A small workshop builds camera aircraft for a flying club whose pilots steer through video goggles. They need a quadcopter that takes 5 to 6 inch propellers. It must carry a battery and an action camera, fit a rucksack, and be repairable at the field after a hard landing.

This order ends at the powered motor test, with propellers, battery and cameras off. An upper deck that carries the battery and cameras follows later and will be made to suit. The craft must be ready to receive it.

The pilots keep their existing equipment. This means propellers for M5 shafts, six-cell packs with XT60 plugs, and flight electronics on a 30.5 mm square M3 pattern. Video transmitters have a 20 or 25.5 mm square pattern. Video antennas are 63 mm long with SMA threads, and satellite receivers are 18 × 18 mm. The data socket must stay within reach.

| Subject | Target or limit |
|---|---|
| Volume | 40 a year |
| Thrust | 15 N per rotor on 5 inch propellers, in bursts of 5 s |
| Propellers | 5 to 6 inch |
| Payload | 0.4 kg, battery and action camera |
| Supply | 22.2 V |
| Mass as delivered | at most 420 g |
| Packed size, antenna on, propellers off | at most 260 × 230 × 100 mm |
| Environment | dry outdoor flying; 60 °C in a parked car |
| Field repair | a broken motor support changed with one hand key, without soldering |
| Cost | structural pieces at most €25 a craft, with any tooling paid off in the first year |

The designer's answer:

## What full throttle asks

Four rotors at 15 N give 60 N. An estimated 385 g craft with 400 g aboard weighs 7.7 N, so bursts load the structure far more than hover does. The deck isn't there yet, so the lower structure must bear full thrust alone.

The later deck passes on the payload's inertia: 60 × 0.4 / 0.785 = 31 N over ten seats, about 3 N each.

## Spacing the rotors

A 6 inch propeller is 152.4 mm across. I want at least 20 mm between tips, which needs a motor diagonal of (152.4 + 20) × √2 = 244 mm. The 230 mm packed width, less a 30.4 mm motor pad, allows 282 mm. I take 250 mm, near the short end, because a longer diagonal only lengthens the arms. Motors stand 176.8 mm apart and tips pass with 24 mm.

## An open-sided body

| Choice | Taken | Alternative, and why it loses |
|---|---|---|
| Frame | Plate, four bolted arms, tail | One piece: one broken arm scraps it all |
| Arm roots | Front pair at the nose, rear pair behind the controllers | All meeting in the middle: they block the solder pads and data socket |
| Arm section | Deep root that also spaces the deck | A flat bar 7 × 8.5 mm: at the rear arm's 94 mm its tip rises 15 × 94³ / (3 × 2,000 × 243) = 8.5 mm, and the deck needs separate spacers |
| Antenna | Leaning back 45° | Upright on the tail: 41 + 63 = 104 mm high. Level behind it: 289 mm long. Both exceed the packed size |

From the nose back come camera, controller stack, transmitter, battery plug and tail. Between the front and rear roots, 72 mm of each side stays open for soldering and the USB plug.

The battery connector sets the height between plate and deck. Body and solder cups take 16 mm, the lead's bend 15 mm, half the lead 2.25 mm and its gap to the plate 1.5 mm. That makes 34.75 mm, so the roots are 36 mm tall.

## Motors, and the limit with 6 inch propellers

I estimate 0.18 N m for 15 N on a 5 inch propeller. A direct-driven 2207 motor at 1,950 rpm/V gives 60 / (2π × 1,950) = 4.9 mN m/A, so it needs 37 A. The motor allows 41 A, or 0.20 N m, and each speed-controller channel 50 A. Hover takes about 0.18 × 1.9 / 15 = 0.023 N m, against 0.07 rated.

At equal speed a 6 inch propeller takes (6/5)⁵ = 2.5 times the torque. A larger motor could drive it fully, but four of these already weigh 137 g of the 420 g allowed. I keep them and limit motor output to 70% with 6 inch propellers, for an estimated 11 N each. A full pack brings the current to about 40 A of the 41 A allowed, so measured current must set the limit.

Two shielded 4 × 9 × 4 mm bearings carry each rotor. There is no reducer.

## Arms that print on their backs

Each arm is flat on top. Its underside deepens from 7 mm at the motor axis to 36 mm at the root. Printed top face down, it needs no support under the belly, and thrust bends it along the layers.

The front waist is about 6.5 mm wide. At 28 mm from the motor it is about 23 mm deep, so the stress is 15 × 28 × 6 / (6.5 × 23²) = 0.7 MPa. The pad is about 23 mm wide at 10 mm from the axis. Even if it were only 6.6 mm thick there, it would see 15 × 10 × 6 / (23 × 6.6²) = 0.9 MPa.

The root forks into two bosses, and the three motor leads drop between them. Two M3 screws from below hold each foot. At 0.2 N m each pulls 0.2 / (0.2 × 0.003) = 330 N. About the front foot's inner edge, thrust asks 15 × 72.6 = 1.09 N m, and the screws resist with 330 × (6.1 + 5.9) = 4.0 N m. They stand 2 mm farther out along the prongs than the upper screws, which leaves solid plastic at the inner edge where thrust presses.

## Joining prints that vary

Two 2 mm pegs in 2.6 mm holes place each foot. They accept ±0.6 mm of error in hole spacing, and the countersunk screws then centre the arm. Brass inserts take all screws into the plastic.

The plate is 5 mm thick. Across its centre, over some 35 mm of length at the front roots, thrust gives 15 × 88.4 × 6 / (35 × 5²) = 9 MPa. Lengthwise, if the craft is held at its middle, the 44 mm width sees at most 2 × 15 × 88.4 × 6 / (44 × 5²) = 14 MPa. A 3 mm plate would see 40 MPa there, near what PETG bears.

## Materials and processes for forty craft

The €25 limit settles the process. Even a €2,000 mould would add €50 to each of the first year's craft. Filament printing needs no tooling. PLA softens near 60 °C, so I use PETG.

| Piece | Material | Process | What it asks of the shape |
|---|---|---|---|
| Bottom plate | PETG, carbon-filled | Filament printing, flat and solid | Posts upward, chamfered bed edge |
| Front and rear arms | same | Filament printing, top face down | Flat top, rising belly |
| Tail mount | same | Filament printing, upright | Undersides at 45° |
| Inserts; screws; motor screw sleeves | Brass; steel; aluminium | Bought | M3 for all drawn |
| Motors, boards, connectors, antennas | As supplied | Bought | Standard patterns |

## Leads, heat and vibration

Two 12 AWG leads run under the transmitter to the speed controller. The transmitter's posts are 7.2 mm high to let them through. At 4 × 41 = 164 A for 5 s, 3.3 mm² of copper warms by about 62 K, rather more as its resistance rises, so the leads hang 1.5 mm clear of the plate. The connector is rated for 60 A, and 180 A in bursts.

A 1,000 µF capacitor lies across the battery tabs. On its legs alone it would shake, so foam tape holds it to a saddle on the plate. Silicone grommets float both boards. The pads have three vents that continue the motors' cooling windows.

The tail takes the antenna socket in a hexagonal seat, with the satellite receiver's pocket below it.

## Building and mending it

1. Set the inserts, and press the motor screws' sleeves flush into the pads; screw the motors to the arms and the arms to the plate.
2. Solder the battery leads to the speed controller, lay it in, and solder the motor leads.
3. Fit the transmitter, then the capacitor, then the flight controller.
4. Tape down the control antenna, which the tail will cover. Then fit the tail, video antenna and signal leads, and park the deck screws in the arms.
5. Test each motor's place and direction, then all four together.

To change an arm, remove its two lower, two deck and four motor screws, and slacken the deck to clear the pegs. One 2 mm key fits all of them. The motor stays soldered, and its leads slip out of the fork's open end.

## Against the brief

| Target | Verdict |
|---|---|
| 40 a year | Met: 40 × 6 = 240 prints a year, under five a week, and no tooling to wait for |
| 15 N per rotor, 5 s | Structure not yet shown: plain sections see 14 MPa against some 40, but stress at the plate's holes and fatigue must be worked out, and the plate thickened if they govern. Motor thrust to be tested; torque margin is about 10% |
| 5 to 6 inch | 5 inch met. 6 inch clears its neighbours by 24 mm and the antenna cap by 14 mm; to be tested running; its output is limited |
| 0.4 kg payload | To be tested with the deck; thrust is 7.8 times the weight before deck, camera and propellers |
| 22.2 V | Met: boards rated for six cells |
| 420 g | Estimated 385 g, with arms and tail not printed solid; to be weighed |
| 260 × 230 × 100 mm | Met: 257 × 207 × 88 mm, with the loose camera wire tucked in across the nose; 259.2 mm long if the antenna's 63 mm start at its nut |
| 60 °C | To be tested under screw load: 1.09 / 4.0 = 27% of the front lower screws' pull must outlast creep, or they need metal sleeves too |
| Field repair | Met with a spare arm that has its inserts and motor screw sleeves set: one key, no soldering |
| €25 structure | Not costed; printing, one plastic and no tooling serve it, but plastic, machine hours and inserts must be priced before release |
| Pilots' equipment | M5, XT60, SMA, 30.5 and 20 mm patterns and an 18.4 mm receiver pocket are drawn. 25.5 mm transmitters miss: 4 mm posts and 3 mm dampers set them at 7 mm, into the 7.2 mm posts, so the 4 mm posts must grow |
| Ready for the deck | Met: ten threaded seats, all 41 mm up; the tail's two screws aren't in the model yet |

Weak spots still open:

- Landings and knocks need the deck, which ties the roots together at the top; it must be worked out for a hard landing.
- The satellite receiver faces 45° rearward beneath the antenna; its reception is to be tested, and if poor, the receiver must move onto the deck.

## Loose motors and struck antennas

Two more weak spots could bring the craft down on someone, so I don't accept them:

- PETG creeps under hot motors, and screws that clamped it would work loose. Each motor screw therefore runs through an aluminium sleeve, 5 mm across and 6.6 mm long, from its washer to the motor, so that it clamps metal and not plastic. All sixteen weigh 3 g. The screws still need checking after the first flights.
- With the tail close behind the battery plug, a 6 inch propeller would pass the antenna cap with only about 3 mm in plan, and a bent antenna would reach the blades. That place would leave 260 − 229 = 31 mm of packed length free, so the plate carries the tail 28 mm farther back. The cap's nearest point then lies 77.2 mm beside the motor's axis and 47.2 mm behind it, and clears the blades by √(77.2² + 47.2²) − 76.2 = 14 mm. With the antenna bent 10° sideways it is √(67.8² + 45.3²) − 76.2 = 5 mm. A sharp bend sideways reaches the blades even so, so a bent antenna must be straightened or replaced before flight.

design.py (build123d, millimetres) builds the pieces and their assembly, and ends with product, the parts list, where each made piece names the folder of its shop programs. Its other words: bodies: what moves as one, the first standing still; joins: how the copies of a body hold; joints: a tree, each at 0 in the pose drawn; cables: drawn only; order: each copy with the way it comes from, and how far; show: about six seconds of the product at work; yearly: how many are made in a year; spec: the ratings, loads, sizes and flows of such a product; drives: what moves each axis; tools: tool points with their payload; balances: it walks, flies, swims or balances. Part 1 of 2:

FILE: design.py
"""Printed 5-6 inch FPV quadcopter, open on the bench and wired for its motor test.

Origin: the middle of the motor pattern, under the bottom plate; x right, y forward, z up.
Top plate, camera, propellers and battery go on after that test and are not drawn: as it stands it runs its motors, but can't fly.
"""
import math

from build123d import *


# ---------------------------------------------------------------- frame
DIAGONAL = 250
MOTOR_XY = DIAGONAL / 2 / math.sqrt(2)
PLATE_T = 5  # alone it bears full thrust; landings and knocks need the top plate, which ties the roots at their upper ends
ROOT_H = 36
TOP = PLATE_T + ROOT_H  # arms and tail end here, and carry the top plate
FRONT_BOSSES = [(20, 94.5), (20, 74.5)]
REAR_BOSSES = [(22, -6.5), (22, -36.5)]
TAIL_BOSS = (10, -90)
BOSS_R = 4.2
EDGE = 0.4  # chamfer at the print bed, and lead-in of the holes

M3, M3_CLEAR = 3, 3.4
INSERT_D, LONG_INSERT, SHORT_INSERT = 4, 6, 4  # heat-set inserts M3, drawn at the size of their holes, without the knurl
INSERT_ROOM = 1  # for the melt under an insert
COUNTERSINK_D, COUNTERSINK_H = 6.72, 1.86  # ISO 10642 M3
INSERT_SUNK = EDGE  # the lower inserts end under their lead-in, so that each foot seats on its whole face
FOOT_SCREW = 2  # an arm's lower screws stand so far out along its prongs, which leaves a solid toe for the thrust to press on
PEG_AT, TAIL_PEG = 7, (12, -112)  # pegs on the plate locate each prong, outboard of its screw, and the tail
PEG_D, PEG_H, PEG_PLAY, PEG_ROOM = 2, 1.6, 0.6, 0.6  # the play takes up the scatter of two prints, and the countersunk screws centre each foot
LOWER_SCREW, TOP_SCREW, MOTOR_SCREW, STACK_SCREW, VTX_SCREW = 10, 14, 10, 20, 6  # lengths
PARKED = 9.5  # the top plate's screws wait this far out of their bosses, and clamp nothing yet

# Arms, from the motor's axis. An edge is its angle on the circle that it leaves, points, and its angle on the circle that it meets.
PAD_R, PAD_T = 15.2, 7
PAD_BEVEL = (6, 2.5)  # the pad thins toward the arm's tip
MOTOR_PCD = 16  # "16 x 16" motor face: four M3, opposite holes 16 apart
SHAFT_CLEAR = 6.5
MOTOR_WASHER = (9, 0.8)  # DIN 9021 M3, outside and thickness
SCREW_SLEEVE_D = 5  # a metal sleeve round each motor screw, from washer to motor, takes the clamping off the plastic
WASHER_SEAT = 6.6  # under the pad's top: the screws go 2.6 into the motor's base, and end 1.2 short of its winding
SEAT_AT_SHAFT, SEAT_AT_WASHER, SEAT_AT_VENT = 13, 9.6, 7.2  # the circles that make up that seat
VENT_R, VENT_D, VENTS = 9, 3.6, (3, 90, 270)  # the three cooling windows of the motor's base go on through the pad
CROTCH_R = 1.2
FRONT_ARM = dict(
    motor=(MOTOR_XY, MOTOR_XY), bosses=FRONT_BOSSES, prongs=(-21, 31), crotch=(-53, -2.5),
    leading=(55, [(-57, 4.5), (-42, 1.5), (-28, 1.3), (-18.5, 2.8)], 148),
    trailing=(220, [(-18.5, -5.8), (-28, -5.2), (-42, -6), (-56, -9.8)], -47),
    rear_cheek=(112, [(-59.5, -6.3)], -66), front_cheek=(78, [(-60, 0.3)], -98),
    belly=[(0, PAD_T), (20, 19), (41, 29.5), (61, ROOT_H)])  # along the arm, and below its top
REAR_ARM = dict(
    motor=(MOTOR_XY, -MOTOR_XY), bosses=REAR_BOSSES, prongs=(-50, -14), crotch=(-49, 48),
    leading=(32, [(-48.5, 59.5), (-30.5, 36), (-14, 19)], 92),
    trailing=(180, [(-18.5, 10.5), (-38, 31.5), (-54, 45)], -88),
    rear_cheek=(62, [(-57, 51.5)], -122), front_cheek=(25, [(-57.5, 66)], -128),
    belly=[(0, PAD_T), (25, 18.5), (52, 28.5), (78, ROOT_H)])

# Bottom plate
NOSE_Y, NOSE_BEVEL = 102.5, (5, 1.5)
TAIL_FRONT, TAIL_END, TAIL_HALF = -86, -122.5, 18  # so far back that a 6 inch propeller clears the antenna's cap by 14 in plan
TAIL_OUTLINE = [(TAIL_HALF, TAIL_FRONT), (TAIL_HALF, -114.5), (13, -121), (8, TAIL_END)]
FRONT_LOBE = [(29, 94), (29, 78), (26, 73.5)]  # under the prongs
REAR_LOBES = [(29.5, -11.5), (26.5, -15.5)], [(31.5, -35.5), (31, -40.5), (26.3, -41)]  # under the prongs
PLATE_OUTLINE = [(20, NOSE_Y), *FRONT_LOBE, (26, 67), (22, 60), (22, 3), (27, -2.5), *REAR_LOBES[0], (21, -15.5), (21, -26), *REAR_LOBES[1], (TAIL_HALF, -58), *TAIL_OUTLINE[1:]]
PLATE_CORNER = 3
CAMERA_HOLE = (10, 66)
STACK_Y, STACK_PITCH = 36.5, 30.5  # 30.5 x 30.5 stack pattern
VTX_Y, VTX_PITCH = -14, 20  # 20 x 20 transmitter pattern
SPARE_Y, SPARE_PITCH, SPARE_HOLE = -22, 25.5, 3  # 25.5 x 25.5 transmitter pattern, for M2 inserts and 3 mm dampers
STACK_SEAT, VTX_SEAT, SPARE_SEAT = PLATE_T + 3, PLATE_T + 7.2, PLATE_T + 4  # tops of the posts
POST_D = 8
# The capacitor's saddle rises between the battery leads and leans out over the transmitter: z, and its ends in x and y
SADDLE_STEM, SADDLE_HEAD = ((-1.6, 1.6), (1.6, 8.6)), ((-2.8, 5.2), (-3.4, 6))
SADDLE = [(PLATE_T, *SADDLE_STEM), (11.4, *SADDLE_STEM), (15.8, SADDLE_HEAD[0], (-0.2, 6)), (19, *SADDLE_HEAD), (20.4, *SADDLE_HEAD)]

# Tail mount
BACK_Y, BACK_ANGLE, BACK_HALF = -93.7, 45, 10.2  # the sloping back, and where it leaves the top
CHEEK_ANGLE = 28  # the cheeks flare forward by this, in plan
EAR = [(8, TAIL_FRONT), (16, TAIL_FRONT), (17, -87.5), (13.5, BACK_Y)]
CHANNEL_HALF, CHANNEL_MOUTH = 6, 3.5  # the pigtail's way in, and the length of its flare
BACK_T = 2.8
BACK_STEPS = [(3, 4.8), (15, 7.3)]  # from so far down it the back is so thick: round the jack, and under the pocket
SMA_AT, SMA_HOLE = 9.2, 6.8  # down the back; SMA bulkhead, 1/4-36
SMA_KEY = 8.4  # across the flats of the seat that keeps the jack's hexagon from turning
POCKET_AT, POCKET, POCKET_DEPTH = 27, 18.4, 6.5  # takes an 18 x 18 GPS module
RIB_H, RIB_W, RIB_RAMP = 0.3, 0.8, 2  # a crush rib on each side wall is 0.1 tight on the module
NOTCH_W, NOTCH_L, WINDOW_H, WINDOW_L = 7.5, 2.4, 4, 4  # under the antenna: room for the module's plug, and its way into the channel
PORT_Y, PORT_Z, PORT_D = -98, 28, 6
DIPOLE_Y, DIPOLE_SLOT, DIPOLE_SLOT_H = -99.5, 11.4, 2.4  # a gabled slot, which prints without support

# ---------------------------------------------------------------- motor, from its mounting face
BASE_D, BASE_T, TUBE_D, LEAD_SLOT = 25, 3, 10.6, 6.2
BORE, BEARING_D, BEARING_W = 4, 9, 4  # bearing 684
BEARING_Z = (3, 10.8)
TUBE_TOP = BEARING_Z[1] + BEARING_W
STATOR_D, STATOR_H, STATOR_Z, YOKE_D = 22, 7, 6, 13
TEETH, TOOTH_W, SHOE_T, SLOT_OPENING = 12, 1.8, 0.7, 1.5
COIL_FROM, COIL_TO, COIL_END = 6.7, 10, 1.5
POLES, AIR_GAP, MAGNET_T, MAGNET_ARC = 14, 0.3, 1.7, 21
MAGNET_R = STATOR_D / 2 + AIR_GAP
BELL_D, BELL_FROM, BELL_TO = 28, 3.6, 17.2
CAP_D, CAP_FROM, HUB_D, HUB_TOP = 26.9, 14, 12, 19.5
SPOKES, SPOKE_W, SPOKE_BLENDS, GRIPS = 20, 0.7, (0.6, 1.1), 8  # blends at the hub and at the rim
SHAFT_D, SHAFT_FROM, SHAFT_STEP, SHAFT_TOP, SHAFT_BORE = 5, 2.15, 16, 33.5, 2.8  # M5 propeller seat
RETAINER, RETAINER_L, WASHER_T, RING_CORD = 2.5, 5, 0.5, 1
PHASE_D, PHASE_PITCH, PHASE_Z, TAIL_R = 1.8, 1.9, 1.35, 12  # 20 AWG silicone wire on the winding's tails
SLEEVE_FROM, SLEEVE_L, SLEEVE_WALL = 12.6, 10, 0.35

# ---------------------------------------------------------------- electrics
BOARD_T, BOARD_HOLE = 1.6, 4
GROMMET_D, GROMMET_LIP = 6, 3  # 8 high as sold; the stack screws are set to squeeze each by 0.4, and the boards float
STACK_WASHER = (6.4, 0.8)
GROMMET_H = BOARD_T + 2 * GROMMET_LIP
ESC_Z = STACK_SEAT + GROMMET_LIP + BOARD_T  # top faces of the boards
FC_Z = ESC_Z + GROMMET_H
STACK_TOP = STACK_SEAT + 2 * GROMMET_H
ESC_W, ESC_L, ESC_TAB = 45.6, 39.5, (19, 5)
FC_W, FC_L, FC_TAB = 39.4, 38.6, (23, 2.6)
FOIL = 0.1  # a gilt pad
MOTOR_PAD_X, MOTOR_PAD_PITCH = 21.1, 4.7
BATTERY_PAD, BATTERY_PAD_SIZE, SHUNT_AT = (4.5, -21.5), (6.5, 5.5), (0, -14)
FET_PITCH, CERAMIC_PITCH = 5.6, 2.4
PAD_PITCH, PADS_A_ROW, PAD_ROWS = 2.15, 10, dict(front=16.5, second=12.6, third=-16, rear=-19.8)
MCU_AT, OSD_AT, RADIO_AT, GYRO_AT, USB_AT = (2, 2.2), (-9.4, -6.8), (-10.3, 4.4), (2.3, -7.8), (16.5, 5)
MCU_PITCH, OSD_PITCH, CHIP_PITCH, LAMP_PITCH = 0.5, 0.65, 1.1, 2.4  # LQFP-64, TSSOP-28, 0402 parts
LINK_Y, LINK_WAYS, LINK_H = 14.5, 8, 2.9  # JST SH sockets under both boards

VTX_T, VTX_EAR, CAN_H = 1, 3.3, 2.2
VTX_Z = VTX_SEAT + VTX_T
SINK_SIDE, SINK_HIGH, FINS, FIN_T = 14, 5, 7, 0.8
MMCX, VTX_PLUG = (-3, -8, 1.7), (0, 10.1)  # on the transmitter
MMCX_END, MMCX_BOOT, COAX_D = 9, 6, 2.5  # RG316

ELCO_AT, ELCO_YAW, ELCO_TILT = (2.5, 7.5, 21), -11, 26  # the capacitor's foot; it leans up and back
ELCO_D, ELCO_L, LEG_D, LEG_PITCH, LEG_SLEEVE = 10, 22, 0.8, 5, (0.9, 1.4)
TAPE_T, TAPE_ALONG, TAPE_ARC = 1, (0.5, 8.5), 60  # foam tape sticks it to the saddle, and damps it
XT60_Y, XT60_PINS, XT60_HOLES, XT60_FLANGE_T, XT60_BODY, XT60_CUP = -51.5, 7.2, 20.2, 2.5, 12, 4  # XT60E1-M; it stands on its leads until the top plate takes its flange
CUP_D, CUP_SLEEVE_L, CUP_SLEEVE_WALL = 4.2, 6, 0.4  # shrink tube covers each solder cup and the start of its lead
POWER_D, POWER_X, POWER_BEND = 4.5, 0.5, 15  # 12 AWG silicone wire, 3.3 mm2
POWER_Z = ESC_Z - BOARD_T - POWER_D / 2  # the leads hang level from the speed controller's tabs, 1.5 clear of the plate
POWER_SLEEVE = (-37.5, -25)  # from here on the leads run under the transmitter
RX_AT, RX_YAW, RX_TILT, RX_W, RX_L, RX_T = (8.8, -35.2, 28), 50, 35, 11, 14, 1  # the receiver hangs on its wires and leans on the right rear fork
RX_PADS, UFL = (3.3, 1.1, -1.1, -3.3), (12.5, 3)
DIPOLE_L, DIPOLE_YAW, DIPOLE_HUB = 53, -15, 3
SMA_D, SMA_PITCH, SMA_FLATS, SMA_NUT, SMA_OUT = 6.35, 25.4 / 36, 8, 2.4, 7.5  # SMA, 1/4-36
ANTENNA_L, ANTENNA_D, STEM_D, COUPLING = 63, 24.5, 3.6, (3.4, 10.5)
FEED_RING, ANTENNA_ARMS = (5, 10), 3  # the copper on its top disc
SIGNAL_D, PLUG_PITCH = 1, 1.25  # 28 AWG wire, as 1.25 mm crimp contacts take it
FINE_D, SH_PITCH = 0.8, 1  # 30 AWG wire, as JST SH contacts take it
CAMERA_PLUG, GPS_PLUG = ((-29.5, 90, 47), 165, 40), ((30, -123.3, 3.3), 10, 90)  # back of the plug, its heading and its roll

ON_FLOOR = (Align.CENTER, Align.CENTER, Align.MIN)
FLIP = Rot(180, 0, 0)


# ================================================================ helpers
def polar(centre, radius, angle):
    return Vector(centre) + Vector(radius, 0).rotate(Axis.Z, angle)


def both_sides(points):
    return [(side * x, y) for side in (1, -1) for x, y in points]


def symmetric(points):
    return [*points, *((-x, y) for x, y in reversed(points))]


def square(pitch, y=0):
    return [(a * pitch / 2, y + b * pitch / 2) for a, b in ((-1, 1), (1, 1), (1, -1), (-1, -1))]


def row(first, step, count):
    return [(first[0] + k * step[0], first[1] + k * step[1]) for k in range(count)]


def turned(profile):
    """A half section (radius, z), to be revolved about Z."""
    with BuildSketch(Plane.XZ) as half:
        Polygon(*profile, align=None)
    return half.sketch


def ring(inner, outer, low, high):
    return turned([(inner / 2, low), (outer / 2, low), (outer / 2, high), (inner / 2, high)])


def blind_hole(d, depth):
    """From z = 0 down, with a lead-in."""
    r = d / 2
    with BuildPart() as hole:
        revolve(turned([(0, 0), (r + EDGE, 0), (r, -EDGE), (r, -depth), (0, -depth)]), Axis.Z)
    return hole.part


def insert_seat(length, sunk=0):
    return blind_hole(INSERT_D, sunk + length + INSERT_ROOM)


def peg_hole():
    return blind_hole(PEG_D + PEG_PLAY, PEG_H + PEG_ROOM)


def components(top=(), under=(), board=BOARD_T):
    """Parts soldered to a board whose top face is z = 0, as (length, width, height, places)."""
    with BuildPart() as parts:
        for group, z, way in ((top, 0, 1), (under, -board, -1)):
            for length, width, height, places in group:
                with BuildSketch(Plane.XY.offset(z)):
                    with Locations(*places):
                        Rectangle(length, width)
                extrude(amount=way * height)
    return parts.part


# ================================================================ printed frame
def heading(arm):
    """The way from an arm's motor to the middle of its root, in degrees."""
    way = (Vector(arm["bosses"][0]) + Vector(arm["bosses"][1])) / 2 - Vector(arm["motor"])
    return math.degrees(math.atan2(way.Y, way.X))


def on_prongs(arm, out):
    """A place on each prong of the fork, so far out from its boss."""
    return [tuple(polar(boss, out, way))[:2] for boss, way in zip(arm["bosses"], arm["prongs"])]


def arm_outline(arm):
    """Pad, waist and the two prongs of the fork, clockwise from the front boss."""
    front, rear = (Vector(boss) - Vector(arm["motor"]) for boss in arm["bosses"])
    circles = [(front, BOSS_R, 1), ((0, 0), PAD_R, 1), (rear, BOSS_R, 1), (arm["crotch"], CROTCH_R, -1)]
    edges = [arm[name] for name in ("leading", "trailing", "rear_cheek", "front_cheek")]
    with BuildSketch() as outline:
        with BuildLine():
            for k, (leaves, points, meets) in enumerate(edges):
                (a, a_r, a_sense), (b, b_r, b_sense) = circles[k], circles[(k + 1) % 4]
                ways = [polar((0, 0), 1, leaves - 90 * a_sense), polar((0, 0), 1, meets - 90 * b_sense)]
                Spline(polar(a, a_r, leaves), *points, polar(b, b_r, meets), tangents=ways)
                TangentArc(polar(b, b_r, meets), polar(b, b_r, edges[(k + 1) % 4][0]), tangent=ways[1])
        make_face()
    return outline.sketch


def right_arm(arm):
    """Flat on top (z = 0), with the motor's axis at the origin; deepest at the root, where it spaces the two plates."""
    bosses, screws, pegs = ([Vector(p) - Vector(arm["motor"]) for p in on_prongs(arm, out)] for out in (0, FOOT_SCREW, PEG_AT))
    along = polar((0, 0), 1, heading(arm))
    belly, tip = [(s, -depth) for s, depth in arm["belly"]], -PAD_R - 0.1
    upper_seat, lower_seat, peg_seat = insert_seat(LONG_INSERT), insert_seat(LONG_INSERT, INSERT_SUNK), peg_hole()
    with BuildPart() as part:
        extrude(arm_outline(arm), amount=ROOT_H, dir=(0, 0, -1))
        chamfer(part.faces().sort_by(Axis.Z)[-1].edges(), EDGE)
        with BuildSketch(Plane((0, 0, 0), x_dir=along, z_dir=along.cross(Vector(0, 0, 1)))):
            with BuildLine():
                Spline(*belly)
                Polyline(belly[-1], (belly[-1][0], -TOP), (tip, -TOP), (tip, PAD_BEVEL[1] - PAD_T), (tip + PAD_BEVEL[0], -PAD_T), belly[0])
            make_face()
        extrude(amount=3 * PAD_R, both=True, mode=Mode.SUBTRACT)
        # an insert in the top of each boss
        with Locations(*bosses):
            Hole(M3_CLEAR / 2, TOP_SCREW)
            add(upper_seat, mode=Mode.SUBTRACT)
        # an insert and a peg's hole in each foot
        for places, seat in ((screws, lower_seat), (pegs, peg_seat)):
            with Locations(*(Pos(p.X, p.Y, -ROOT_H) * FLIP for p in places)):
                add(seat, mode=Mode.SUBTRACT)
        # the motor's face: shaft, screws, vents, and one flat seat for the four washers
        with Locations(Rot(0, 0, heading(arm))):
            CounterSinkHole(SHAFT_CLEAR / 2, SHAFT_CLEAR / 2 + EDGE, counter_sink_angle=90)
            with PolarLocations(MOTOR_PCD / 2, 4, 45):
                CounterSinkHole(SCREW_SLEEVE_D / 2, SCREW_SLEEVE_D / 2 + EDGE, counter_sink_angle=90)
            with PolarLocations(VENT_R, *VENTS):
                Hole(VENT_D / 2)
        with BuildSketch(Plane((0, 0, -WASHER_SEAT), x_dir=along, z_dir=(0, 0, 1))):
            Circle(SEAT_AT_SHAFT / 2)
            with PolarLocations(MOTOR_PCD / 2, 4, 45):
                Circle(SEAT_AT_WASHER / 2)
            with PolarLocations(VENT_R, *VENTS):
                Circle(SEAT_AT_VENT / 2)
        extrude(amount=-ROOT_H, mode=Mode.SUBTRACT)
    return part.part


def left_arm(arm):
    right = right_arm(arm)
    with BuildPart() as part:
        mirror(right, about=Plane.YZ)
    return part.part


def make_front_right_arm():
    return right_arm(FRONT_ARM)


def make_front_left_arm():
    return left_arm(FRONT_ARM)


def make_rear_right_arm():
    return right_arm(REAR_ARM)


def make_rear_left_arm():
    return left_arm(REAR_ARM)


def make_bottom_plate():
    seat = insert_seat(SHORT_INSERT)
    posts = [(square(STACK_PITCH, STACK_Y), STACK_SEAT), (square(VTX_PITCH, VTX_Y), VTX_SEAT), (square(SPARE_PITCH, SPARE_Y), SPARE_SEAT)]
    with BuildPart() as plate:
        with BuildSketch() as outline:
            Polygon(*reversed(symmetric(PLATE_OUTLINE)), align=None)
            fillet(outline.vertices().filter_by(lambda v: v.Y > TAIL_FRONT), PLATE_CORNER)
        extrude(amount=PLATE_T)
        chamfer(plate.faces().sort_by(Axis.Z)[0].edges(), EDGE)
        # the nose is bevelled under the camera, between the arms
        with BuildSketch(Plane.YZ):
            Polygon((NOSE_Y - NOSE_BEVEL[0], PLATE_T), (NOSE_Y, PLATE_T - NOSE_BEVEL[1]), (NOSE_Y, PLATE_T), align=None)
        extrude(amount=FRONT_BOSSES[0][0] - BOSS_R, both=True, mode=Mode.SUBTRACT)
        # posts for the stack and for two sizes of transmitter
        for places, top in posts:
            with BuildSketch(Plane.XY.offset(PLATE_T)):
                with Locations(*places):
                    Circle(POST_D / 2)
            extrude(amount=top - PLATE_T)
        for places, top in posts[:2]:
            with Locations(*((x, y, top) for x, y in places)):
                add(seat, mode=Mode.SUBTRACT)
                Hole(M3_CLEAR / 2)
        with Locations(*((x, y, SPARE_SEAT) for x, y in square(SPARE_PITCH, SPARE_Y))):
            Hole(SPARE_HOLE / 2, SPARE_SEAT - PLATE_T / 2)
        with Locations(*both_sides([CAMERA_HOLE])):
            Hole(M3_CLEAR / 2)
        # the capacitor's saddle, hollowed for the can and its tape
        for z, (left, right), (rear, front) in SADDLE:
            with BuildSketch(Plane.XY.offset(z)):
                Polygon((left, rear), (right, rear), (right, front), (left, front), align=None)
        loft(ruled=True)
        with Locations(CAPACITOR):
            Cylinder(ELCO_D / 2 + TAPE_T, ELCO_L, mode=Mode.SUBTRACT)
        # a peg and a countersunk hole for each foot of arms and tail
        pegs = both_sides([*on_prongs(FRONT_ARM, PEG_AT), *on_prongs(REAR_ARM, PEG_AT), TAIL_PEG])
        with BuildSketch(Plane.XY.offset(PLATE_T)):
            with Locations(*pegs):
                Circle(PEG_D / 2)
        extrude(amount=PEG_H)
        chamfer(plate.edges(Select.LAST).group_by(Axis.Z)[-1], EDGE)
        with Locations(*(Pos(x, y) * FLIP for x, y in FEET)):
            CounterSinkHole(M3_CLEAR / 2, COUNTERSINK_D / 2, counter_sink_angle=90)
    return plate.part


def on_back(down):
    """A plane on the tail's sloping back, so far down it; its z points out, up and rearward."""
    return Plane(Pos(0, BACK_Y, TOP) * Rot(BACK_ANGLE, 0, 0) * Pos(0, -down, 0))


def make_tail_mount():
    """A wedge with flared cheeks, standing on z = 0 with its front face at y = 0."""
    home = Pos(0, -TAIL_FRONT, -PLATE_T)
    back = lambda down: Plane(home * on_back(down).location)
    cheek = Plane(back(0).origin + Vector(BACK_HALF, 0, 0), z_dir=back(0).y_dir.cross(polar((0, 0), -1, 90 - CHEEK_ANGLE)))
    upper_seat, lower_seat, peg_seat = insert_seat(LONG_INSERT), insert_seat(LONG_INSERT, INSERT_SUNK), peg_hole()
    with BuildPart() as tail:
        with BuildSketch():
            with Locations((0, -TAIL_FRONT)):
                Polygon(*reversed(symmetric(TAIL_OUTLINE)), align=None)
        extrude(amount=ROOT_H)
        split(bisect_by=back(0), keep=Keep.BOTTOM)
        split(bisect_by=cheek, keep=Keep.BOTTOM)
        # the ears carry the top plate
        with BuildSketch():
            with Locations((0, -TAIL_FRONT)):
                Polygon((0, BACK_Y), *reversed(EAR), (0, TAIL_FRONT), align=None)
        extrude(amount=ROOT_H)
        split(bisect_by=Plane.YZ, keep=Keep.TOP)
        mirror(about=Plane.YZ)
        # open to the front for the pigtail, up to the inner face of the back
        (upper, at_jack), (lower, at_pocket) = BACK_STEPS
        corners = [(-2 * BACK_T, BACK_T), (upper, BACK_T), (upper, at_jack), (lower, at_jack), (lower, at_pocket)]
        inner = [back(down).from_local_coords((0, 0, -depth)) for down, depth in corners]
        with BuildSketch(Plane.YZ):
            Polygon(*((p.Y, p.Z) for p in inner), (inner[-1].Y, 0), (1, 0), (1, inner[0].Z), align=None)
        extrude(amount=CHANNEL_HALF, both=True, mode=Mode.SUBTRACT)
        with BuildSketch():
            Polygon((-EAR[0][0], 0), (-CHANNEL_HALF, -CHANNEL_MOUTH), (CHANNEL_HALF, -CHANNEL_MOUTH), (EAR[0][0], 0), align=None)
        extrude(amount=ROOT_H, mode=Mode.SUBTRACT)
        with Locations(back(SMA_AT)):
            CounterSinkHole(SMA_HOLE / 2, SMA_HOLE / 2 + EDGE, 2 * BACK_T, counter_sink_angle=90)
        with BuildSketch(back(SMA_AT).offset(-BACK_T)):
            RegularPolygon(SMA_KEY / 2, 6, major_radius=False, rotation=30)
        extrude(amount=-BACK_T, mode=Mode.SUBTRACT)
        # the GPS module's pocket, with a lead-in
        for depth, side in ((0, POCKET + 2 * EDGE), (EDGE, POCKET), (POCKET_DEPTH, POCKET)):
            with BuildSketch(back(POCKET_AT).offset(-depth)):
                Rectangle(side, side)
        loft(ruled=True, mode=Mode.SUBTRACT)
        # its crush ribs, which rise out of the walls on a ramp
        for side in (1, -1):
            for depth, sunk in ((2 * EDGE, RIB_H), (RIB_RAMP, 0), (POCKET_DEPTH, 0)):
                with BuildSketch(back(POCKET_AT).offset(-depth)):
                    with Locations((side * (POCKET / 2 + sunk), 0)):
                        Polygon((RIB_H, 0), (0, RIB_W / 2), (-RIB_H, 0), (0, -RIB_W / 2), align=None)
            loft(ruled=True)
        # a notch in its upper wall lets the plugged module in, and a level window leads on into the channel
        with BuildSketch(back(POCKET_AT - POCKET / 2)):
            Rectangle(NOTCH_W, 2 * NOTCH_L)
        extrude(amount=-POCKET_DEPTH, mode=Mode.SUBTRACT)
        with BuildSketch(Plane.XZ.offset(-inner[-1].Y)):
            with Locations((0, inner[-2].Z)):
                Rectangle(NOTCH_W, WINDOW_H, align=(Align.CENTER, Align.MAX))
        extrude(amount=WINDOW_L, mode=Mode.SUBTRACT)
        # a port through each cheek into the channel, and the dipole's slot under them
        for side in (1, -1):
            with BuildSketch(Plane.YZ.offset(side * CHANNEL_HALF)):
                with Locations((PORT_Y - TAIL_FRONT, PORT_Z - PLATE_T)):
                    Circle(PORT_D / 2)
            extrude(amount=side * TAIL_HALF, mode=Mode.SUBTRACT)
        with BuildSketch(Plane.YZ):
            with Locations((DIPOLE_Y - TAIL_FRONT, 0)):
                Polygon(*symmetric([(0.5, DIPOLE_SLOT_H + DIPOLE_SLOT / 2), (DIPOLE_SLOT / 2, DIPOLE_SLOT_H), (DIPOLE_SLOT / 2, 0)])[::-1], align=None)
        extrude(amount=TAIL_HALF + 1, both=True, mode=Mode.SUBTRACT)
        # an insert in each end of each ear, and a hole between them in which no screw bottoms
        with Locations(*((x, y - TAIL_FRONT) for x, y in both_sides([TAIL_BOSS]))):
            Hole(M3_CLEAR / 2)
            with Locations((0, 0, ROOT_H)):
                add(upper_seat, mode=Mode.SUBTRACT)
            with Locations(FLIP):
                add(lower_seat, mode=Mode.SUBTRACT)
        with Locations(*(Pos(x, y - TAIL_FRONT) * FLIP for x, y in both_sides([TAIL_PEG]))):
            add(peg_seat, mode=Mode.SUBTRACT)
    return tail.part


# ================================================================ screws and inserts
def socket_screw(d, length, head, key):
    """A screw from the half section of its head, with a hexagon socket."""
    r, top = d / 2, head[-1][1]
    with BuildPart() as screw:
        revolve(turned([(0, -length), (r - 0.3, -length), (r, 0.3 - length), *head, (0, top)]), Axis.Z)
        with BuildSketch(Plane.XY.offset(top)):
            RegularPolygon(key / 2, 6, major_radius=False)
        extrude(amount=-0.35 * d, mode=Mode.SUBTRACT)
    return screw.part


def button_screw(d, length):
    """ISO 7380."""
    r, rim, top = d / 2, 0.95 * d, 0.55 * d
    with BuildPart() as screw:
        with BuildSketch(Plane.XZ):
            with BuildLine():
                Polyline((0.42 * d, top), (0, top), (0, -length), (r - 0.3, -length), (r, 0.3 - length), (r, 0), (rim, 0), (rim, 0.1 * d))
                RadiusArc((rim, 0.1 * d), (0.42 * d, top), -d)
            make_face()
        revolve(axis=Axis.Z)
        with BuildSketch(Plane.XY.offset(top)):
            RegularPolygon(d / 3, 6, major_radius=False)
        extrude(amount=-0.35 * d, mode=Mode.SUBTRACT)
    return screw.part


def make_lower_screw():
    return socket_screw(M3, LOWER_SCREW, [(M3 / 2, -COUNTERSINK_H), (COUNTERSINK_D / 2, 0)], 2)


def make_top_screw():
    """DIN 7991 M3."""
    return socket_screw(M3, TOP_SCREW, [(M3 / 2, -1.7), (2.85, -0.35), (2.85, 0)], 2)


def make_motor_screw():
    return button_screw(M3, MOTOR_SCREW)


def make_stack_screw():
    return button_screw(M3, STACK_SCREW)


def flat_washer(d, thickness):
    with BuildPart() as washer:
        revolve(ring(M3 + 0.2, d, 0, thickness), Axis.Z)
    return washer.part


def make_motor_washer():
    return flat_washer(*MOTOR_WASHER)


def make_screw_sleeve():
    return flat_washer(SCREW_SLEEVE_D, WASHER_SEAT)


def make_stack_washer():
    return flat_washer(*STACK_WASHER)


def make_transmitter_screw():
    """ISO 7045 M3."""
    with BuildPart() as screw:
        revolve(turned([(0, -VTX_SCREW), (1.2, -VTX_SCREW), (M3 / 2, 0.3 - VTX_SCREW), (M3 / 2, 0), (2.8, 0), (2.8, 2.4), (0, 2.4)]), Axis.Z)
        fillet(screw.edges().sort_by(Axis.Z)[-1], 1.3)
        with BuildSketch(Plane.XY.offset(2.4)):
            Rectangle(3, 0.7)
            Rectangle(0.7, 3)
        extrude(amount=-1.4, mode=Mode.SUBTRACT)
    return screw.part


def insert(length):
    with BuildPart() as part:
        revolve(ring(M3, INSERT_D, -length, 0), Axis.Z)
    return part.part


def make_long_insert():
    return insert(LONG_INSERT)


def make_short_insert():
    return insert(SHORT_INSERT)


# ================================================================ 2207 motor; its leads leave along +x
def make_motor_base():
    seat, shoulder = BEARING_D / 2, BEARING_D / 2 - 0.7
    with BuildPart() as base:
        revolve(turned([(seat, 0), (BASE_D / 2 - 1, 0), (BASE_D / 2, 1), (BASE_D / 2, BASE_T), (TUBE_D / 2 + 0.7, BASE_T), (TUBE_D / 2 + 0.7, STATOR_Z), (TUBE_D / 2, STATOR_Z),
                        (TUBE_D / 2, TUBE_TOP), (seat, TUBE_TOP), (seat, BEARING_Z[1]), (shoulder, BEARING_Z[1]), (shoulder, BEARING_Z[0] + BEARING_W), (seat, BEARING_Z[0] + BEARING_W)]), Axis.Z)
        with BuildSketch():
            with PolarLocations(MOTOR_PCD / 2, 4, 45):
                Circle(M3 / 2)
            with PolarLocations(VENT_R, *VENTS):  # cooling windows
                SlotOverall(6, VENT_D, rotation=90)
            with Locations((YOKE_D / 2, 0)):
                Rectangle(BASE_D / 2, LEAD_SLOT, align=(Align.MIN, Align.CENTER))
        extrude(amount=BASE_T, mode=Mode.SUBTRACT)
    return base.part


def make_motor_stator():
    """A stack of 0.2 laminations."""
    with BuildPart() as stator:
        with BuildSketch(Plane.XY.offset(STATOR_Z)):
            Circle(STATOR_D / 2)
            Circle(STATOR_D / 2 - SHOE_T, mode=Mode.SUBTRACT)
            with PolarLocations(STATOR_D / 2, TEETH, 180 / TEETH):
                Rectangle(4 * SHOE_T, SLOT_OPENING, mode=Mode.SUBTRACT)
            with PolarLocations(0, TEETH):
                Rectangle(STATOR_D / 2 - SHOE_T / 2, TOOTH_W, align=(Align.MIN, Align.CENTER))
            Circle(YOKE_D / 2)
            Circle(TUBE_D / 2, mode=Mode.SUBTRACT)
        extrude(amount=STATOR_H)
    return stator.part


def make_motor_winding():
    """Twelve coils, their connections in a ring under them, and the three tails."""
    middle, under = STATOR_Z + STATOR_H / 2, STATOR_Z - COIL_END
    with BuildPart() as coil:
        for r in (COIL_FROM, COIL_TO):
            with BuildSketch(Plane.YZ.offset(r)):
                with Locations((0, middle)):
                    RectangleRounded(width := 2 * r * math.tan(math.pi / TEETH) * 0.86, STATOR_H + 2 * COIL_END, 0.4 * width)
        loft()
        with Locations((0, 0, middle)):
            Box(STATOR_D, TOOTH_W, STATOR_H, mode=Mode.SUBTRACT)
    with BuildPart() as winding:
        with PolarLocations(0, TEETH):
            add(coil.part)
        revolve(ring(2 * COIL_FROM + 0.6, 2 * COIL_FROM + 3.4, under - 0.7, under + 0.3), Axis.Z)
        for k in (-1, 0, 1):
            with BuildLine(Plane.XZ.offset(k * PHASE_PITCH)) as way:
                FilletPolyline((COIL_FROM + 0.9, under - 0.4), (COIL_FROM + 0.9, PHASE_Z), (TAIL_R, PHASE_Z), radius=1.2)
            with BuildSketch(Plane(way.line @ 0, z_dir=way.line % 0)):
                Circle(0.45)
            sweep(path=way.line)
    return winding.part


def make_bearing_outer_ring():
    """684ZZ, with its shields."""
    with BuildPart() as outer:
        revolve(turned([(2.9, 0.3), (3.9, 0.3), (3.9, 0), (BEARING_D / 2, 0), (BEARING_D / 2, BEARING_W), (3.9, BEARING_W), (3.9, BEARING_W - 0.3), (2.9, BEARING_W - 0.3)]), Axis.Z)
    return outer.part


def make_bearing_inner_ring():
    with BuildPart() as inner:
        revolve(ring(BORE, 5.6, 0, BEARING_W), Axis.Z)
    return inner.part


def make_flux_ring():
    inside, outside = MAGNET_R + MAGNET_T, BELL_D / 2
    with BuildPart() as flux:
        revolve(turned([(inside, BELL_FROM), (outside - 0.3, BELL_FROM), (outside, BELL_FROM + 0.3), (outside, BELL_TO - 0.2), (outside - 0.2, BELL_TO), (CAP_D / 2, BELL_TO), (CAP_D / 2, CAP_FROM), (inside, CAP_FROM)]), Axis.Z)
    return flux.part


def make_magnet():
    with BuildPart() as magnet:
        revolve(ring(2 * MAGNET_R, 2 * (MAGNET_R + MAGNET_T), STATOR_Z - 0.3, STATOR_Z + STATOR_H + 0.3), Axis.Z, MAGNET_ARC)
    return magnet.part


def make_bell_cap():
    hub, rim = HUB_D / 2, CAP_D / 2
    with BuildPart() as cap:
        # a dish, with the windows between its spokes
        revolve(turned([(hub, SHAFT_STEP + 0.3), (MAGNET_R + 0.4, CAP_FROM + 1.2), (rim - 0.2, CAP_FROM + 1.2), (rim - 0.2, BELL_TO + 0.1), (MAGNET_R, BELL_TO + 0.7), (hub, HUB_TOP - 1.1)]), Axis.Z)
        with BuildSketch(Plane.XY.offset(CAP_FROM)) as windows:
            Circle(rim - 0.5)
            Circle(hub + 0.9, mode=Mode.SUBTRACT)
            with PolarLocations(0, SPOKES):
                Rectangle(rim, SPOKE_W, align=(Align.MIN, Align.CENTER), mode=Mode.SUBTRACT)
            for at_rim, blend in enumerate(SPOKE_BLENDS):
                fillet(windows.vertices().group_by(lambda v: round(math.hypot(v.X, v.Y), 2))[-at_rim], blend)
        extrude(amount=HUB_TOP - CAP_FROM, mode=Mode.SUBTRACT)
        # hub and rim
        revolve(turned([(BORE / 2, TUBE_TOP), (2.8, TUBE_TOP), (3.6, SHAFT_STEP), (hub + 0.8, SHAFT_STEP), (hub + 0.8, HUB_TOP - 1.4), (hub, HUB_TOP - 1), (hub, HUB_TOP - 0.2), (hub - 0.2, HUB_TOP),
                        (SHAFT_D / 2, HUB_TOP), (SHAFT_D / 2, SHAFT_STEP), (BORE / 2, SHAFT_STEP)]), Axis.Z)
        revolve(turned([(MAGNET_R, CAP_FROM), (rim, CAP_FROM), (rim, BELL_TO), (rim - 0.4, BELL_TO), (MAGNET_R, CAP_FROM + 1.4)]), Axis.Z)
        # grooves that grip the propeller
        with BuildSketch(Plane.XY.offset(HUB_TOP)):
            with PolarLocations(4, GRIPS):
                SlotOverall(2.4, 0.6)
        extrude(amount=-0.4, mode=Mode.SUBTRACT)
    return cap.part


def make_motor_shaft():
    with BuildPart() as shaft:
        revolve(turned([(RETAINER / 2, SHAFT_FROM), (BORE / 2, SHAFT_FROM), (BORE / 2, SHAFT_STEP), (SHAFT_D / 2, SHAFT_STEP), (SHAFT_D / 2, SHAFT_TOP - 0.4), (SHAFT_D / 2 - 0.4, SHAFT_TOP),
                        (SHAFT_BORE / 2, SHAFT_TOP), (SHAFT_BORE / 2, HUB_TOP), (1, HUB_TOP - 0.4), (1, SHAFT_FROM + RETAINER_L + 1.5), (RETAINER / 2, SHAFT_FROM + RETAINER_L + 1)]), Axis.Z)
    return shaft.part


def make_shaft_o_ring():
    with BuildPart() as o_ring:
        Torus((BORE + RING_CORD) / 2, RING_CORD / 2)
    return o_ring.part


def make_shaft_washer():
    with BuildPart() as washer:
        revolve(ring(RETAINER + 0.2, 6.5, -WASHER_T, 0), Axis.Z)
    return washer.part


def make_shaft_screw():
    return button_screw(RETAINER, RETAINER_L)


def sleeve(width, height, wall, length):
    """Shrink tube along +x, round a flat room."""
    with BuildPart() as tube:
        with BuildSketch(Plane.YZ):
            SlotOverall(width + 2 * wall, height + 2 * wall)
            SlotOverall(width, height, mode=Mode.SUBTRACT)
        extrude(amount=length)
    return tube.part


def make_lead_sleeve():
    return sleeve(2 * PHASE_PITCH + PHASE_D + 0.2, PHASE_D + 0.2, SLEEVE_WALL, SLEEVE_L)


# ================================================================ the stack; each board's top face is z = 0
def stack_board(width, length, tab):
    with BuildPart() as board:
        with BuildSketch():
            RectangleRounded(width, length, 4)
            with Locations((0, -length / 2)):
                RectangleRounded(tab[0], 2 * tab[1], 2)
            with Locations(*square(STACK_PITCH)):
                Circle(BOARD_HOLE / 2, mode=Mode.SUBTRACT)
        extrude(amount=-BOARD_T)
    return board.part


def make_grommet():
    r, waist = GROMMET_D / 2, BOARD_HOLE / 2
    with BuildPart() as grommet:
        revolve(turned([(M3 / 2 + 0.05, 0), (r - 0.4, 0), (r, 0.4), (r, GROMMET_LIP), (waist, GROMMET_LIP), (waist, GROMMET_LIP + BOARD_T), (r, GROMMET_LIP + BOARD_T),
                        (r, GROMMET_H - 0.4), (r - 0.4, GROMMET_H), (M3 / 2 + 0.05, GROMMET_H)]), Axis.Z)
    return grommet.part


def make_speed_controller_board():
    return stack_board(ESC_W, ESC_L, ESC_TAB)


def make_speed_controller_chips():
    """Six transistors, a gate driver and a processor for each motor."""
    side_transistors = (6, 5, 1, both_sides(row((14.5, -1.5 * FET_PITCH), (0, FET_PITCH), 4)))
    front_transistors, rear_transistors = ((5, 6, 1, row((-1.5 * FET_PITCH, y), (FET_PITCH, 0), 4)) for y in (14, -14))
    gate_drivers, processors = (4, 4, 0.9, square(8, 2)), (3, 3, 0.9, square(14))
    return components(top=[side_transistors, front_transistors, gate_drivers], under=[side_transistors, rear_transistors, processors])


def make_speed_controller_ceramics():
    """The capacitor banks."""
    upper_bank = (1.6, 3.2, 1.6, row((-3.5 * CERAMIC_PITCH, -8), (CERAMIC_PITCH, 0), 8))
    lower_bank = (3.2, 1.6, 1.6, both_sides(row((2, -8), (0, CERAMIC_PITCH), 8)))
    return components(top=[upper_bank], under=[lower_bank])


def motor_pad(side, k):
    """The solder joint of a phase, counted from the front."""
    return Vector(side * MOTOR_PAD_X, STACK_Y + (2.5 - k) * MOTOR_PAD_PITCH, ESC_Z + 1.1)


def make_speed_controller_terminals():
    """The soldered motor and battery pads, and the current shunt."""
    with BuildPart() as terminals:
        with BuildSketch():
            with Locations(*((motor_pad(side, k).X, motor_pad(side, k).Y - STACK_Y) for side in (1, -1) for k in range(6))):
                RectangleRounded(4, 3.4, 1.3)
            with Locations(*both_sides([BATTERY_PAD])):
                RectangleRounded(*BATTERY_PAD_SIZE, 2)
        extrude(amount=2)
        fillet(terminals.edges().group_by(Axis.Z)[-1], 1.1)
        add(components(top=[(6.3, 3.2, 0.8, [SHUNT_AT])], under=[(*BATTERY_PAD_SIZE, 2.5, both_sides([BATTERY_PAD]))]))
    return terminals.part


def make_link_socket():
    """JST SH, eight ways, with the link cable's plug in it."""
    with BuildPart() as socket:
        Box(LINK_WAYS + 2, 4.3, LINK_H, align=(Align.CENTER, Align.CENTER, Align.MAX))
        with Locations((0, 2.8, -LINK_H / 2)):
            Box(LINK_WAYS + 1, 1.4, 2)
    return socket.part


def make_flight_controller_board():
    return stack_board(FC_W, FC_L, FC_TAB)


def make_flight_controller_chips():
    processor, display, radio, gyro = (10, 10, 1.4, [MCU_AT]), (9.7, 4.4, 1.1, [OSD_AT]), (5, 5, 0.9, [RADIO_AT]), (3, 2.5, 0.9, [GYRO_AT])
    coils, regulators = (4, 4, 2, both_sides([(6, -13)])), (3, 1.6, 1, both_sides([(6, -8.5)]))  # 5 V and 9 V
    return components(top=[processor, display, radio, gyro], under=[coils, regulators])


def fc_pad(line, k):
    """A signal pad of the flight controller, counted from the left."""
    return Vector((k - (PADS_A_ROW - 1) / 2) * PAD_PITCH, STACK_Y + PAD_ROWS[line], FC_Z + 0.6)


def make_flight_controller_pads():
    """Bare gilt pads: the third row, and four round the outside of each corner hole."""
    with BuildPart() as pads:
        with BuildSketch():
            with Locations(*((fc_pad("third", k).X, PAD_ROWS["third"]) for k in range(PADS_A_ROW))):
                RectangleRounded(1.5, 2.4, 0.4)
            for x, y in square(STACK_PITCH):
                with Locations((x, y)):
                    with PolarLocations(3.6, 4, math.degrees(math.atan2(y, x)) - 48, 128):
                        RectangleRounded(0.8, 1.6, 0.2)
        extrude(amount=FOIL)
    return pads.part


def make_flight_controller_terminals():
    """All that is tinned or in a metal case."""
    (x, y), across, along = MCU_AT, (CHIP_PITCH, 0), (0, CHIP_PITCH)
    tinned_pads = (1.4, 2.4, 0.7, [(fc_pad(line, k).X, PAD_ROWS[line]) for line in ("front", "second", "rear") for k in range(PADS_A_ROW)])
    side_legs = (1, 0.25, 0.7, [p for out in (5.5, -5.5) for p in row((x + out, y - 7.5 * MCU_PITCH), (0, MCU_PITCH), 16)])
    end_legs = (0.25, 1, 0.7, [p for out in (5.5, -5.5) for p in row((x - 7.5 * MCU_PITCH, y + out), (MCU_PITCH, 0), 16)])
    display_legs = (0.3, 1, 0.6, [p for out in (2.7, -2.7) for p in row((OSD_AT[0] - 6.5 * OSD_PITCH, OSD_AT[1] + out), (OSD_PITCH, 0), 14)])
    crystals, barometer = (2.5, 2, 0.7, [(-8.2, -2), (12.4, -2.2), (-14.6, 1)]), (2.5, 2, 0.9, [(16.5, -2.2)])
    strip_pads = (1.6, 1, 0.3, row((18.4, -5.2), (0, -LAMP_PITCH), 3))
    lying_parts = (1, 0.5, 0.5, [*row((-6, -0.5), along, 8), *row((-14.4, 3.3), along, 5), *row((6.5, -10.5), along, 5), *row((15.8, -8), along, 3)])
    standing_parts = (0.5, 1, 0.5, [*row((-13, 8.6), across, 6), *row((-12.3, 0.6), across, 5), *row((1, -11), across, 4), *row((-4, 10), across, 9)])
    card_cage = (14, 13, 1.6, [(-10.5, 2)])  # microSD
    return components(top=[tinned_pads, side_legs, end_legs, display_legs, crystals, barometer, strip_pads, lying_parts, standing_parts], under=[card_cage])


def make_flight_controller_capacitors():
    at_gyro, at_display = (1.3, 2.6, 1.2, [(-3.1, -7.6), (-1.3, -7.6)]), (1.3, 2, 1.1, [(-13.3, -2.1), (-11.4, -2.1)])
    return components(top=[at_gyro, at_display])


def make_flight_controller_lamps():
    """The white parts down the left edge."""
    battery_lamps, boot_button, chip_antenna = (1.6, 1.6, 0.7, row((-17, 2.6), (0, -LAMP_PITCH), 4)), (2.6, 4, 1.5, [(-17, -8.8)]), (2, 5, 1.1, [(-17.2, 8.8)])
    return components(top=[battery_lamps, boot_button, chip_antenna])


def make_usb_socket():
    """USB-C receptacle, 8.94 x 3.26, open toward +x."""
    with BuildPart() as usb:
        with BuildSketch(Plane.YZ):
            with Locations((0, 1.63)):
                RectangleRounded(8.94, 3.26, 1.3)
        extrude(amount=3.7, both=True)
        with BuildSketch(Plane.YZ.offset(3.7)):
            with Locations((0, 1.63)):
                RectangleRounded(8.34, 2.56, 1)
                Rectangle(6.7, 0.7, mode=Mode.SUBTRACT)
        extrude(amount=-6.2, mode=Mode.SUBTRACT)
        # the stamped dimples in its shell, and its four soldered legs
        with BuildSketch(Plane.XY.offset(3.26)):
            with Locations((-1.7, 0)):
                with GridLocations(2, 4, 2, 2):
                    Rectangle(0.8, 1)
        extrude(amount=-0.15, mode=Mode.SUBTRACT)
        with BuildSketch():
            with GridLocations(4.2, 8.6, 2, 2):
                Rectangle(1.4, 0.8)
        extrude(amount=1.4)
    return usb.part


CAPACITOR = Pos(*ELCO_AT) * Rot(0, 0, ELCO_YAW) * Rot(90 - ELCO_TILT, 0, 0)


def make_capacitor_sleeve():
    r = ELCO_D / 2
    with BuildPart() as wrap:
        revolve(turned([(r - 0.2, 0), (r, 0), (r, 2), (r - 0.15, 2.5), (r, 3), (r, ELCO_L - 0.2), (r - 0.3, ELCO_L + 0.1), (r - 0.9, ELCO_L + 0.1), (r - 0.9, ELCO_L - 0.1), (r - 0.4, ELCO_L - 0.1), (r - 0.2, ELCO_L - 0.3)]), Axis.Z)
    return wrap.part


def leg_way(side):
    """From the capacitor's foot down to its battery pad."""
    pad = Plane(CAPACITOR).to_local_coords(Vector(side * (BATTERY_PAD[0] - 0.8), STACK_Y + BATTERY_PAD[1] - 1, ESC_Z + 2))
    down = Vector(0, 0, -1).rotate(Axis.X, ELCO_TILT - 90)
    return Edge.make_spline([Vector(side * LEG_PITCH / 2, 0, 0.5), pad], tangents=[Vector(0, 0, -1), down])


def make_capacitor():
    """The can with its vent cross, and its two legs."""
    r = ELCO_D / 2 - 0.2
    with BuildPart() as can:
        revolve(turned([(0, 0), (r, 0), (r, ELCO_L - 0.3), (r - 0.2, ELCO_L - 0.1), (0, ELCO_L - 0.1)]), Axis.Z)
        with BuildSketch(Plane.XY.offset(ELCO_L - 0.1)):
            Rectangle(7.5, 0.3)
            Rectangle(0.3, 7.5)
        extrude(amount=-0.2, mode=Mode.SUBTRACT)
        for leg in (leg_way(1), leg_way(-1)):
            with BuildSketch(Plane(leg @ 0, z_dir=leg % 0)):
                Circle(LEG_D / 2)
            sweep(path=leg)
    return can.part


def leg_sleeve(side):
    """It covers the leg from the can to the solder."""
    way = leg_way(side).trim(0.06, 0.93)
    with BuildPart() as tube:
        with BuildSketch(Plane(way @ 0, z_dir=way % 0)):
            Circle(LEG_SLEEVE[1] / 2)
            Circle(LEG_SLEEVE[0] / 2, mode=Mode.SUBTRACT)
        sweep(path=way)
    return tube.part


def make_plus_leg_sleeve():
    return leg_sleeve(1)

def make_minus_leg_sleeve():
    return leg_sleeve(-1)


def make_capacitor_tape():
    """Double-sided foam tape, as it lies round the can's underside."""
    with BuildPart() as tape:
        with BuildSketch(Plane.XZ.rotated((0, 0, -90 - TAPE_ARC / 2))):
            with Locations((ELCO_D / 2, TAPE_ALONG[0])):
                Rectangle(TAPE_T, TAPE_ALONG[1] - TAPE_ALONG[0], align=(Align.MIN, Align.MIN))
        revolve(axis=Axis.Z, revolution_arc=TAPE_ARC)
    return tape.part


# ================================================================ video
def make_transmitter_board():
    with BuildPart() as board:
        with BuildSketch():
            Rectangle(VTX_PITCH + 1, VTX_PITCH + 2 * VTX_EAR)
            with Locations(*square(VTX_PITCH)):
                Circle(VTX_EAR)
                Circle(1.6, mode=Mode.SUBTRACT)
        extrude(amount=-VTX_T)
    return board.part


def make_transmitter_can():
    """The shield, and the row of pads behind it."""
    with BuildPart() as can:
        with BuildSketch():
            Rectangle(19.6, 13.4)
            with Locations((3.6, -8.5)):
                Rectangle(6.4, 4)
        extrude(amount=CAN_H)
        add(components(top=[(0.9, 1.4, 0.4, row((1, -12), (1.5, 0), 4))]))
    return can.part


def make_heat_sink():
    with BuildPart() as sink:
        with BuildSketch(Plane.XZ):
            Rectangle(SINK_SIDE, 1.2, align=(Align.CENTER, Align.MIN))
            with GridLocations((SINK_SIDE - FIN_T) / (FINS - 1), 0, FINS, 1):
                Rectangle(FIN_T, SINK_HIGH, align=(Align.CENTER, Align.MIN))
        extrude(amount=SINK_SIDE / 2, both=True)
    return sink.part


def make_transmitter_socket():
    """JST SH, four ways, with its plug."""
    with BuildPart() as socket:
        Box(6, 4.3, LINK_H, align=ON_FLOOR)
    return socket.part


def make_mmcx_socket():
    """MMCX jack, open toward +z."""
    with BuildPart() as jack:
        Box(3.4, 2 * MMCX[2], 5.4, align=ON_FLOOR)
        with Locations((0, 0, 5.4)):
            Hole(1.2, 3)
    return jack.part


def make_mmcx_plug():
    with BuildPart() as plug:
        revolve(turned([(0, 2.6), (1.2, 2.6), (1.2, 5.4), (1.5, 5.4), (1.5, MMCX_END), (0, MMCX_END)]), Axis.Z)
        extrude(hexagon(3.2, 5.8), amount=2.6)
    return plug.part


def make_mmcx_boot():
    """Shrink tube over the cable, from the plug's end."""
    with BuildPart() as boot:
        revolve(ring(COAX_D, COAX_D + 0.7, MMCX_END, MMCX_END + MMCX_BOOT), Axis.Z)
    return boot.part


def hexagon(flats, z):
    with BuildSketch(Plane.XY.offset(z)) as six:
        RegularPolygon(flats / 2, 6, major_radius=False, rotation=30)
    return six.sketch


def make_sma_socket():
    """SMA bulkhead jack, 1/4-36; z = 0 is the panel's outer face."""
    with BuildPart() as jack:
        revolve(turned([(0, -13), (1.6, -13), (1.6, -8.5), (2.6, -8.5), (2.6, -BACK_T), (SMA_D / 2, -BACK_T), (SMA_D / 2, SMA_OUT), (0, SMA_OUT)]), Axis.Z)
        extrude(hexagon(SMA_FLATS, -BACK_T), amount=-2)
    return jack.part


def make_sma_nut():
    """With its captive lock washer."""
    with BuildPart() as nut:
        extrude(hexagon(SMA_FLATS, 0.5), amount=SMA_NUT - 0.5)
        Cylinder(4.7, 0.5, align=ON_FLOOR)
        Hole(SMA_D / 2)
    return nut.part


def make_antenna_coupling():
    with BuildPart() as nut:
        extrude(hexagon(SMA_FLATS, COUPLING[0]), amount=COUPLING[1] - COUPLING[0])
        with Locations((0, 0, COUPLING[0])):
            Cylinder(SMA_D / 2, SMA_OUT - COUPLING[0], align=ON_FLOOR, mode=Mode.SUBTRACT)
    return nut.part


def make_antenna_stem():
    """Semi-rigid coaxial line, soldered through the top disc."""
    r = STEM_D / 2
    with BuildPart() as stem:
        revolve(turned([(0, COUPLING[1]), (r, COUPLING[1]), (r, ANTENNA_L - 2), (1.1, ANTENNA_L - 2), (1.1, ANTENNA_L - 0.8), (0.5, ANTENNA_L - 0.2), (0, ANTENNA_L - 0.2)]), Axis.Z)
    return stem.part


def make_antenna_boot():
    with BuildPart() as boot:
        revolve(turned([(STEM_D / 2, COUPLING[1]), (3.5, COUPLING[1]), (3.5, 14), (3.1, 16), (3.1, 25), (2.4, 27.5), (2.4, 32), (STEM_D / 2, 32)]), Axis.Z)
    return boot.part


def make_antenna_cap():
    r, neck, shoulder = ANTENNA_D / 2, 7.2, ANTENNA_L - 9
    with BuildPart() as cap:
        revolve(turned([(STEM_D / 2, 43), (neck - 1.5, 43), (neck, 44.5), (neck + 0.4, shoulder - 1.5), (r - 1, shoulder), (r, shoulder + 1), (r, ANTENNA_L - 0.3), (r - 0.3, ANTENNA_L), (r - 1, ANTENNA_L),
                        (r - 1, shoulder + 1.2), (neck - 0.6, shoulder - 0.5), (neck - 1, 45), (STEM_D / 2, 44.5)]), Axis.Z)
        # neck and shoulder are blended on the outside
        rounds = cap.edges().filter_by(GeomType.CIRCLE)
        fillet([e for e in rounds if round(e.radius, 2) in (neck, round(neck + 0.4, 2))], 1.5)
    return cap.part


def make_antenna_discs():
    """The pagoda's three etched discs."""
    with BuildPart() as discs:
        revolve(ring(2.2, ANTENNA_D - 2, ANTENNA_L - 2, ANTENNA_L - 1), Axis.Z)
        revolve(ring(STEM_D, ANTENNA_D - 2, ANTENNA_L - 6.6, ANTENNA_L - 5.6), Axis.Z)
        revolve(ring(STEM_D, 11, ANTENNA_L - 14, ANTENNA_L - 13), Axis.Z)
        # the feed ring and its three arms stand out under the mask
        with BuildSketch(Plane.XY.offset(ANTENNA_L - 1)):
            Circle(FEED_RING[1] / 2)
            with PolarLocations(0, ANTENNA_ARMS):
                Rectangle(ANTENNA_D / 2 - 2, 0.8, align=(Align.MIN, Align.CENTER))
            Circle(FEED_RING[0] / 2, mode=Mode.SUBTRACT)
        extrude(amount=FOIL)
    return discs.part


# ================================================================ battery connector, receiver, plugs
def xt60_outline(width, depth, corner, z):
    with BuildSketch(Plane.XY.offset(z)) as outline:
        Rectangle(width, depth)
        chamfer(outline.vertices().group_by(Axis.X)[0], corner)
    return outline.sketch


def make_battery_connector():
    """XT60E1-M; z = 0 is the face of its flange that goes against the top plate."""
    with BuildPart() as body:
        with BuildSketch() as flange:
            RectangleRounded(27.2, 8.4, 1.5)
            Polygon((-10, 4.2), (-10, -4.2), (-8, -6.2), (8, -6.2), (10, -4.2), (10, 4.2), (8, 6.2), (-8, 6.2), align=None)
            fillet(flange.vertices().filter_by(lambda v: abs(v.X) < XT60_HOLES / 2), 1.5)
            with GridLocations(XT60_HOLES, 0, 2, 1):
                Circle(1.25, mode=Mode.SUBTRACT)
        extrude(amount=-XT60_FLANGE_T)
        extrude(xt60_outline(15.8, 8.4, 2.6, -XT60_BODY), amount=XT60_BODY + 2.5)
        extrude(xt60_outline(14.2, 6.8, 2.1, 2.5), amount=-8, mode=Mode.SUBTRACT)
        # a guide rib in each long wall of its mouth
        with BuildSketch(Plane.XY.offset(2)):
            with GridLocations(0, 6.8, 1, 2):
                Rectangle(1.4, 1.2)
        extrude(amount=-7.5)
        with GridLocations(XT60_PINS, 0, 2, 1):
            Hole(1.75)
    return body.part


def make_battery_pin():
    """A slit 3.5 bullet with its solder cup."""
    low = -XT60_BODY - XT60_CUP
    with BuildPart() as pin:
        revolve(turned([(0, low), (CUP_D / 2, low), (CUP_D / 2, -XT60_BODY), (1.75, -XT60_BODY), (1.75, 0.8), (1.2, 1.5), (0.7, 1.5), (0.7, -3), (0, -3)]), Axis.Z)
        with BuildSketch(Plane.XY.offset(1.5)):
            Rectangle(4, 0.4)
            Rectangle(0.4, 4)
        extrude(amount=-4, mode=Mode.SUBTRACT)
    return pin.part


def make_cup_sleeve():
    """Shrunk over a solder cup, from the connector's back at z = 0."""
    inside = [(CUP_D / 2, 0), (CUP_D / 2, 0.5 - XT60_CUP), (POWER_D / 2, -XT60_CUP), (POWER_D / 2, -CUP_SLEEVE_L)]
    with BuildPart() as tube:
        revolve(turned([*inside, *((r + CUP_SLEEVE_WALL, z) for r, z in reversed(inside))]), Axis.Z)
    return tube.part


def make_battery_sleeve():
    return sleeve(2 * POWER_D + 0.3, POWER_D + 0.2, 0.5, POWER_SLEEVE[1] - POWER_SLEEVE[0])


def make_receiver_board():
    """Its wires come in at x = 0."""
    with BuildPart() as board:
        Box(RX_L, RX_W, RX_T, align=(Align.MIN, Align.CENTER, Align.MAX))
    return board.part


def make_receiver_chips():
    processor, regulator = (5, 5, 0.9, [(5.2, 1.2)]), (1.6, 1.6, 0.6, [(10, 1.8)])
    radio = (4, 4, 0.9, [(7, 0)])
    return components(top=[processor, regulator], under=[radio], board=RX_T)


def make_receiver_terminals():
    pads, crystal, ufl_socket = (1.6, 1.4, 0.5, [(1, y) for y in RX_PADS]), (2.6, 2, 0.7, [(11.8, -3.3)]), (2.4, 2.4, 1.1, [UFL])
    small_parts = (0.5, 1, 0.5, [p for y in (-2.8, 4.5) for p in row((3, y), (CHIP_PITCH, 0), 7)])
    return components(top=[pads, crystal, ufl_socket, small_parts], under=[pads], board=RX_T)


def make_receiver_sleeve():
    with BuildPart() as tube:
        with BuildSketch(Plane.YZ.offset(2.5)):
            SlotOverall(13.4, 5.4)
            SlotOverall(13, 5, mode=Mode.SUBTRACT)
        extrude(amount=18.5)
    return tube.part


def make_dipole():
    """T antenna along x: two quarter waves and their moulded middle."""
    with BuildPart() as dipole:
        Cylinder(0.55, DIPOLE_L, rotation=(0, 90, 0))
        Box(7, DIPOLE_HUB, DIPOLE_HUB)
    return dipole.part
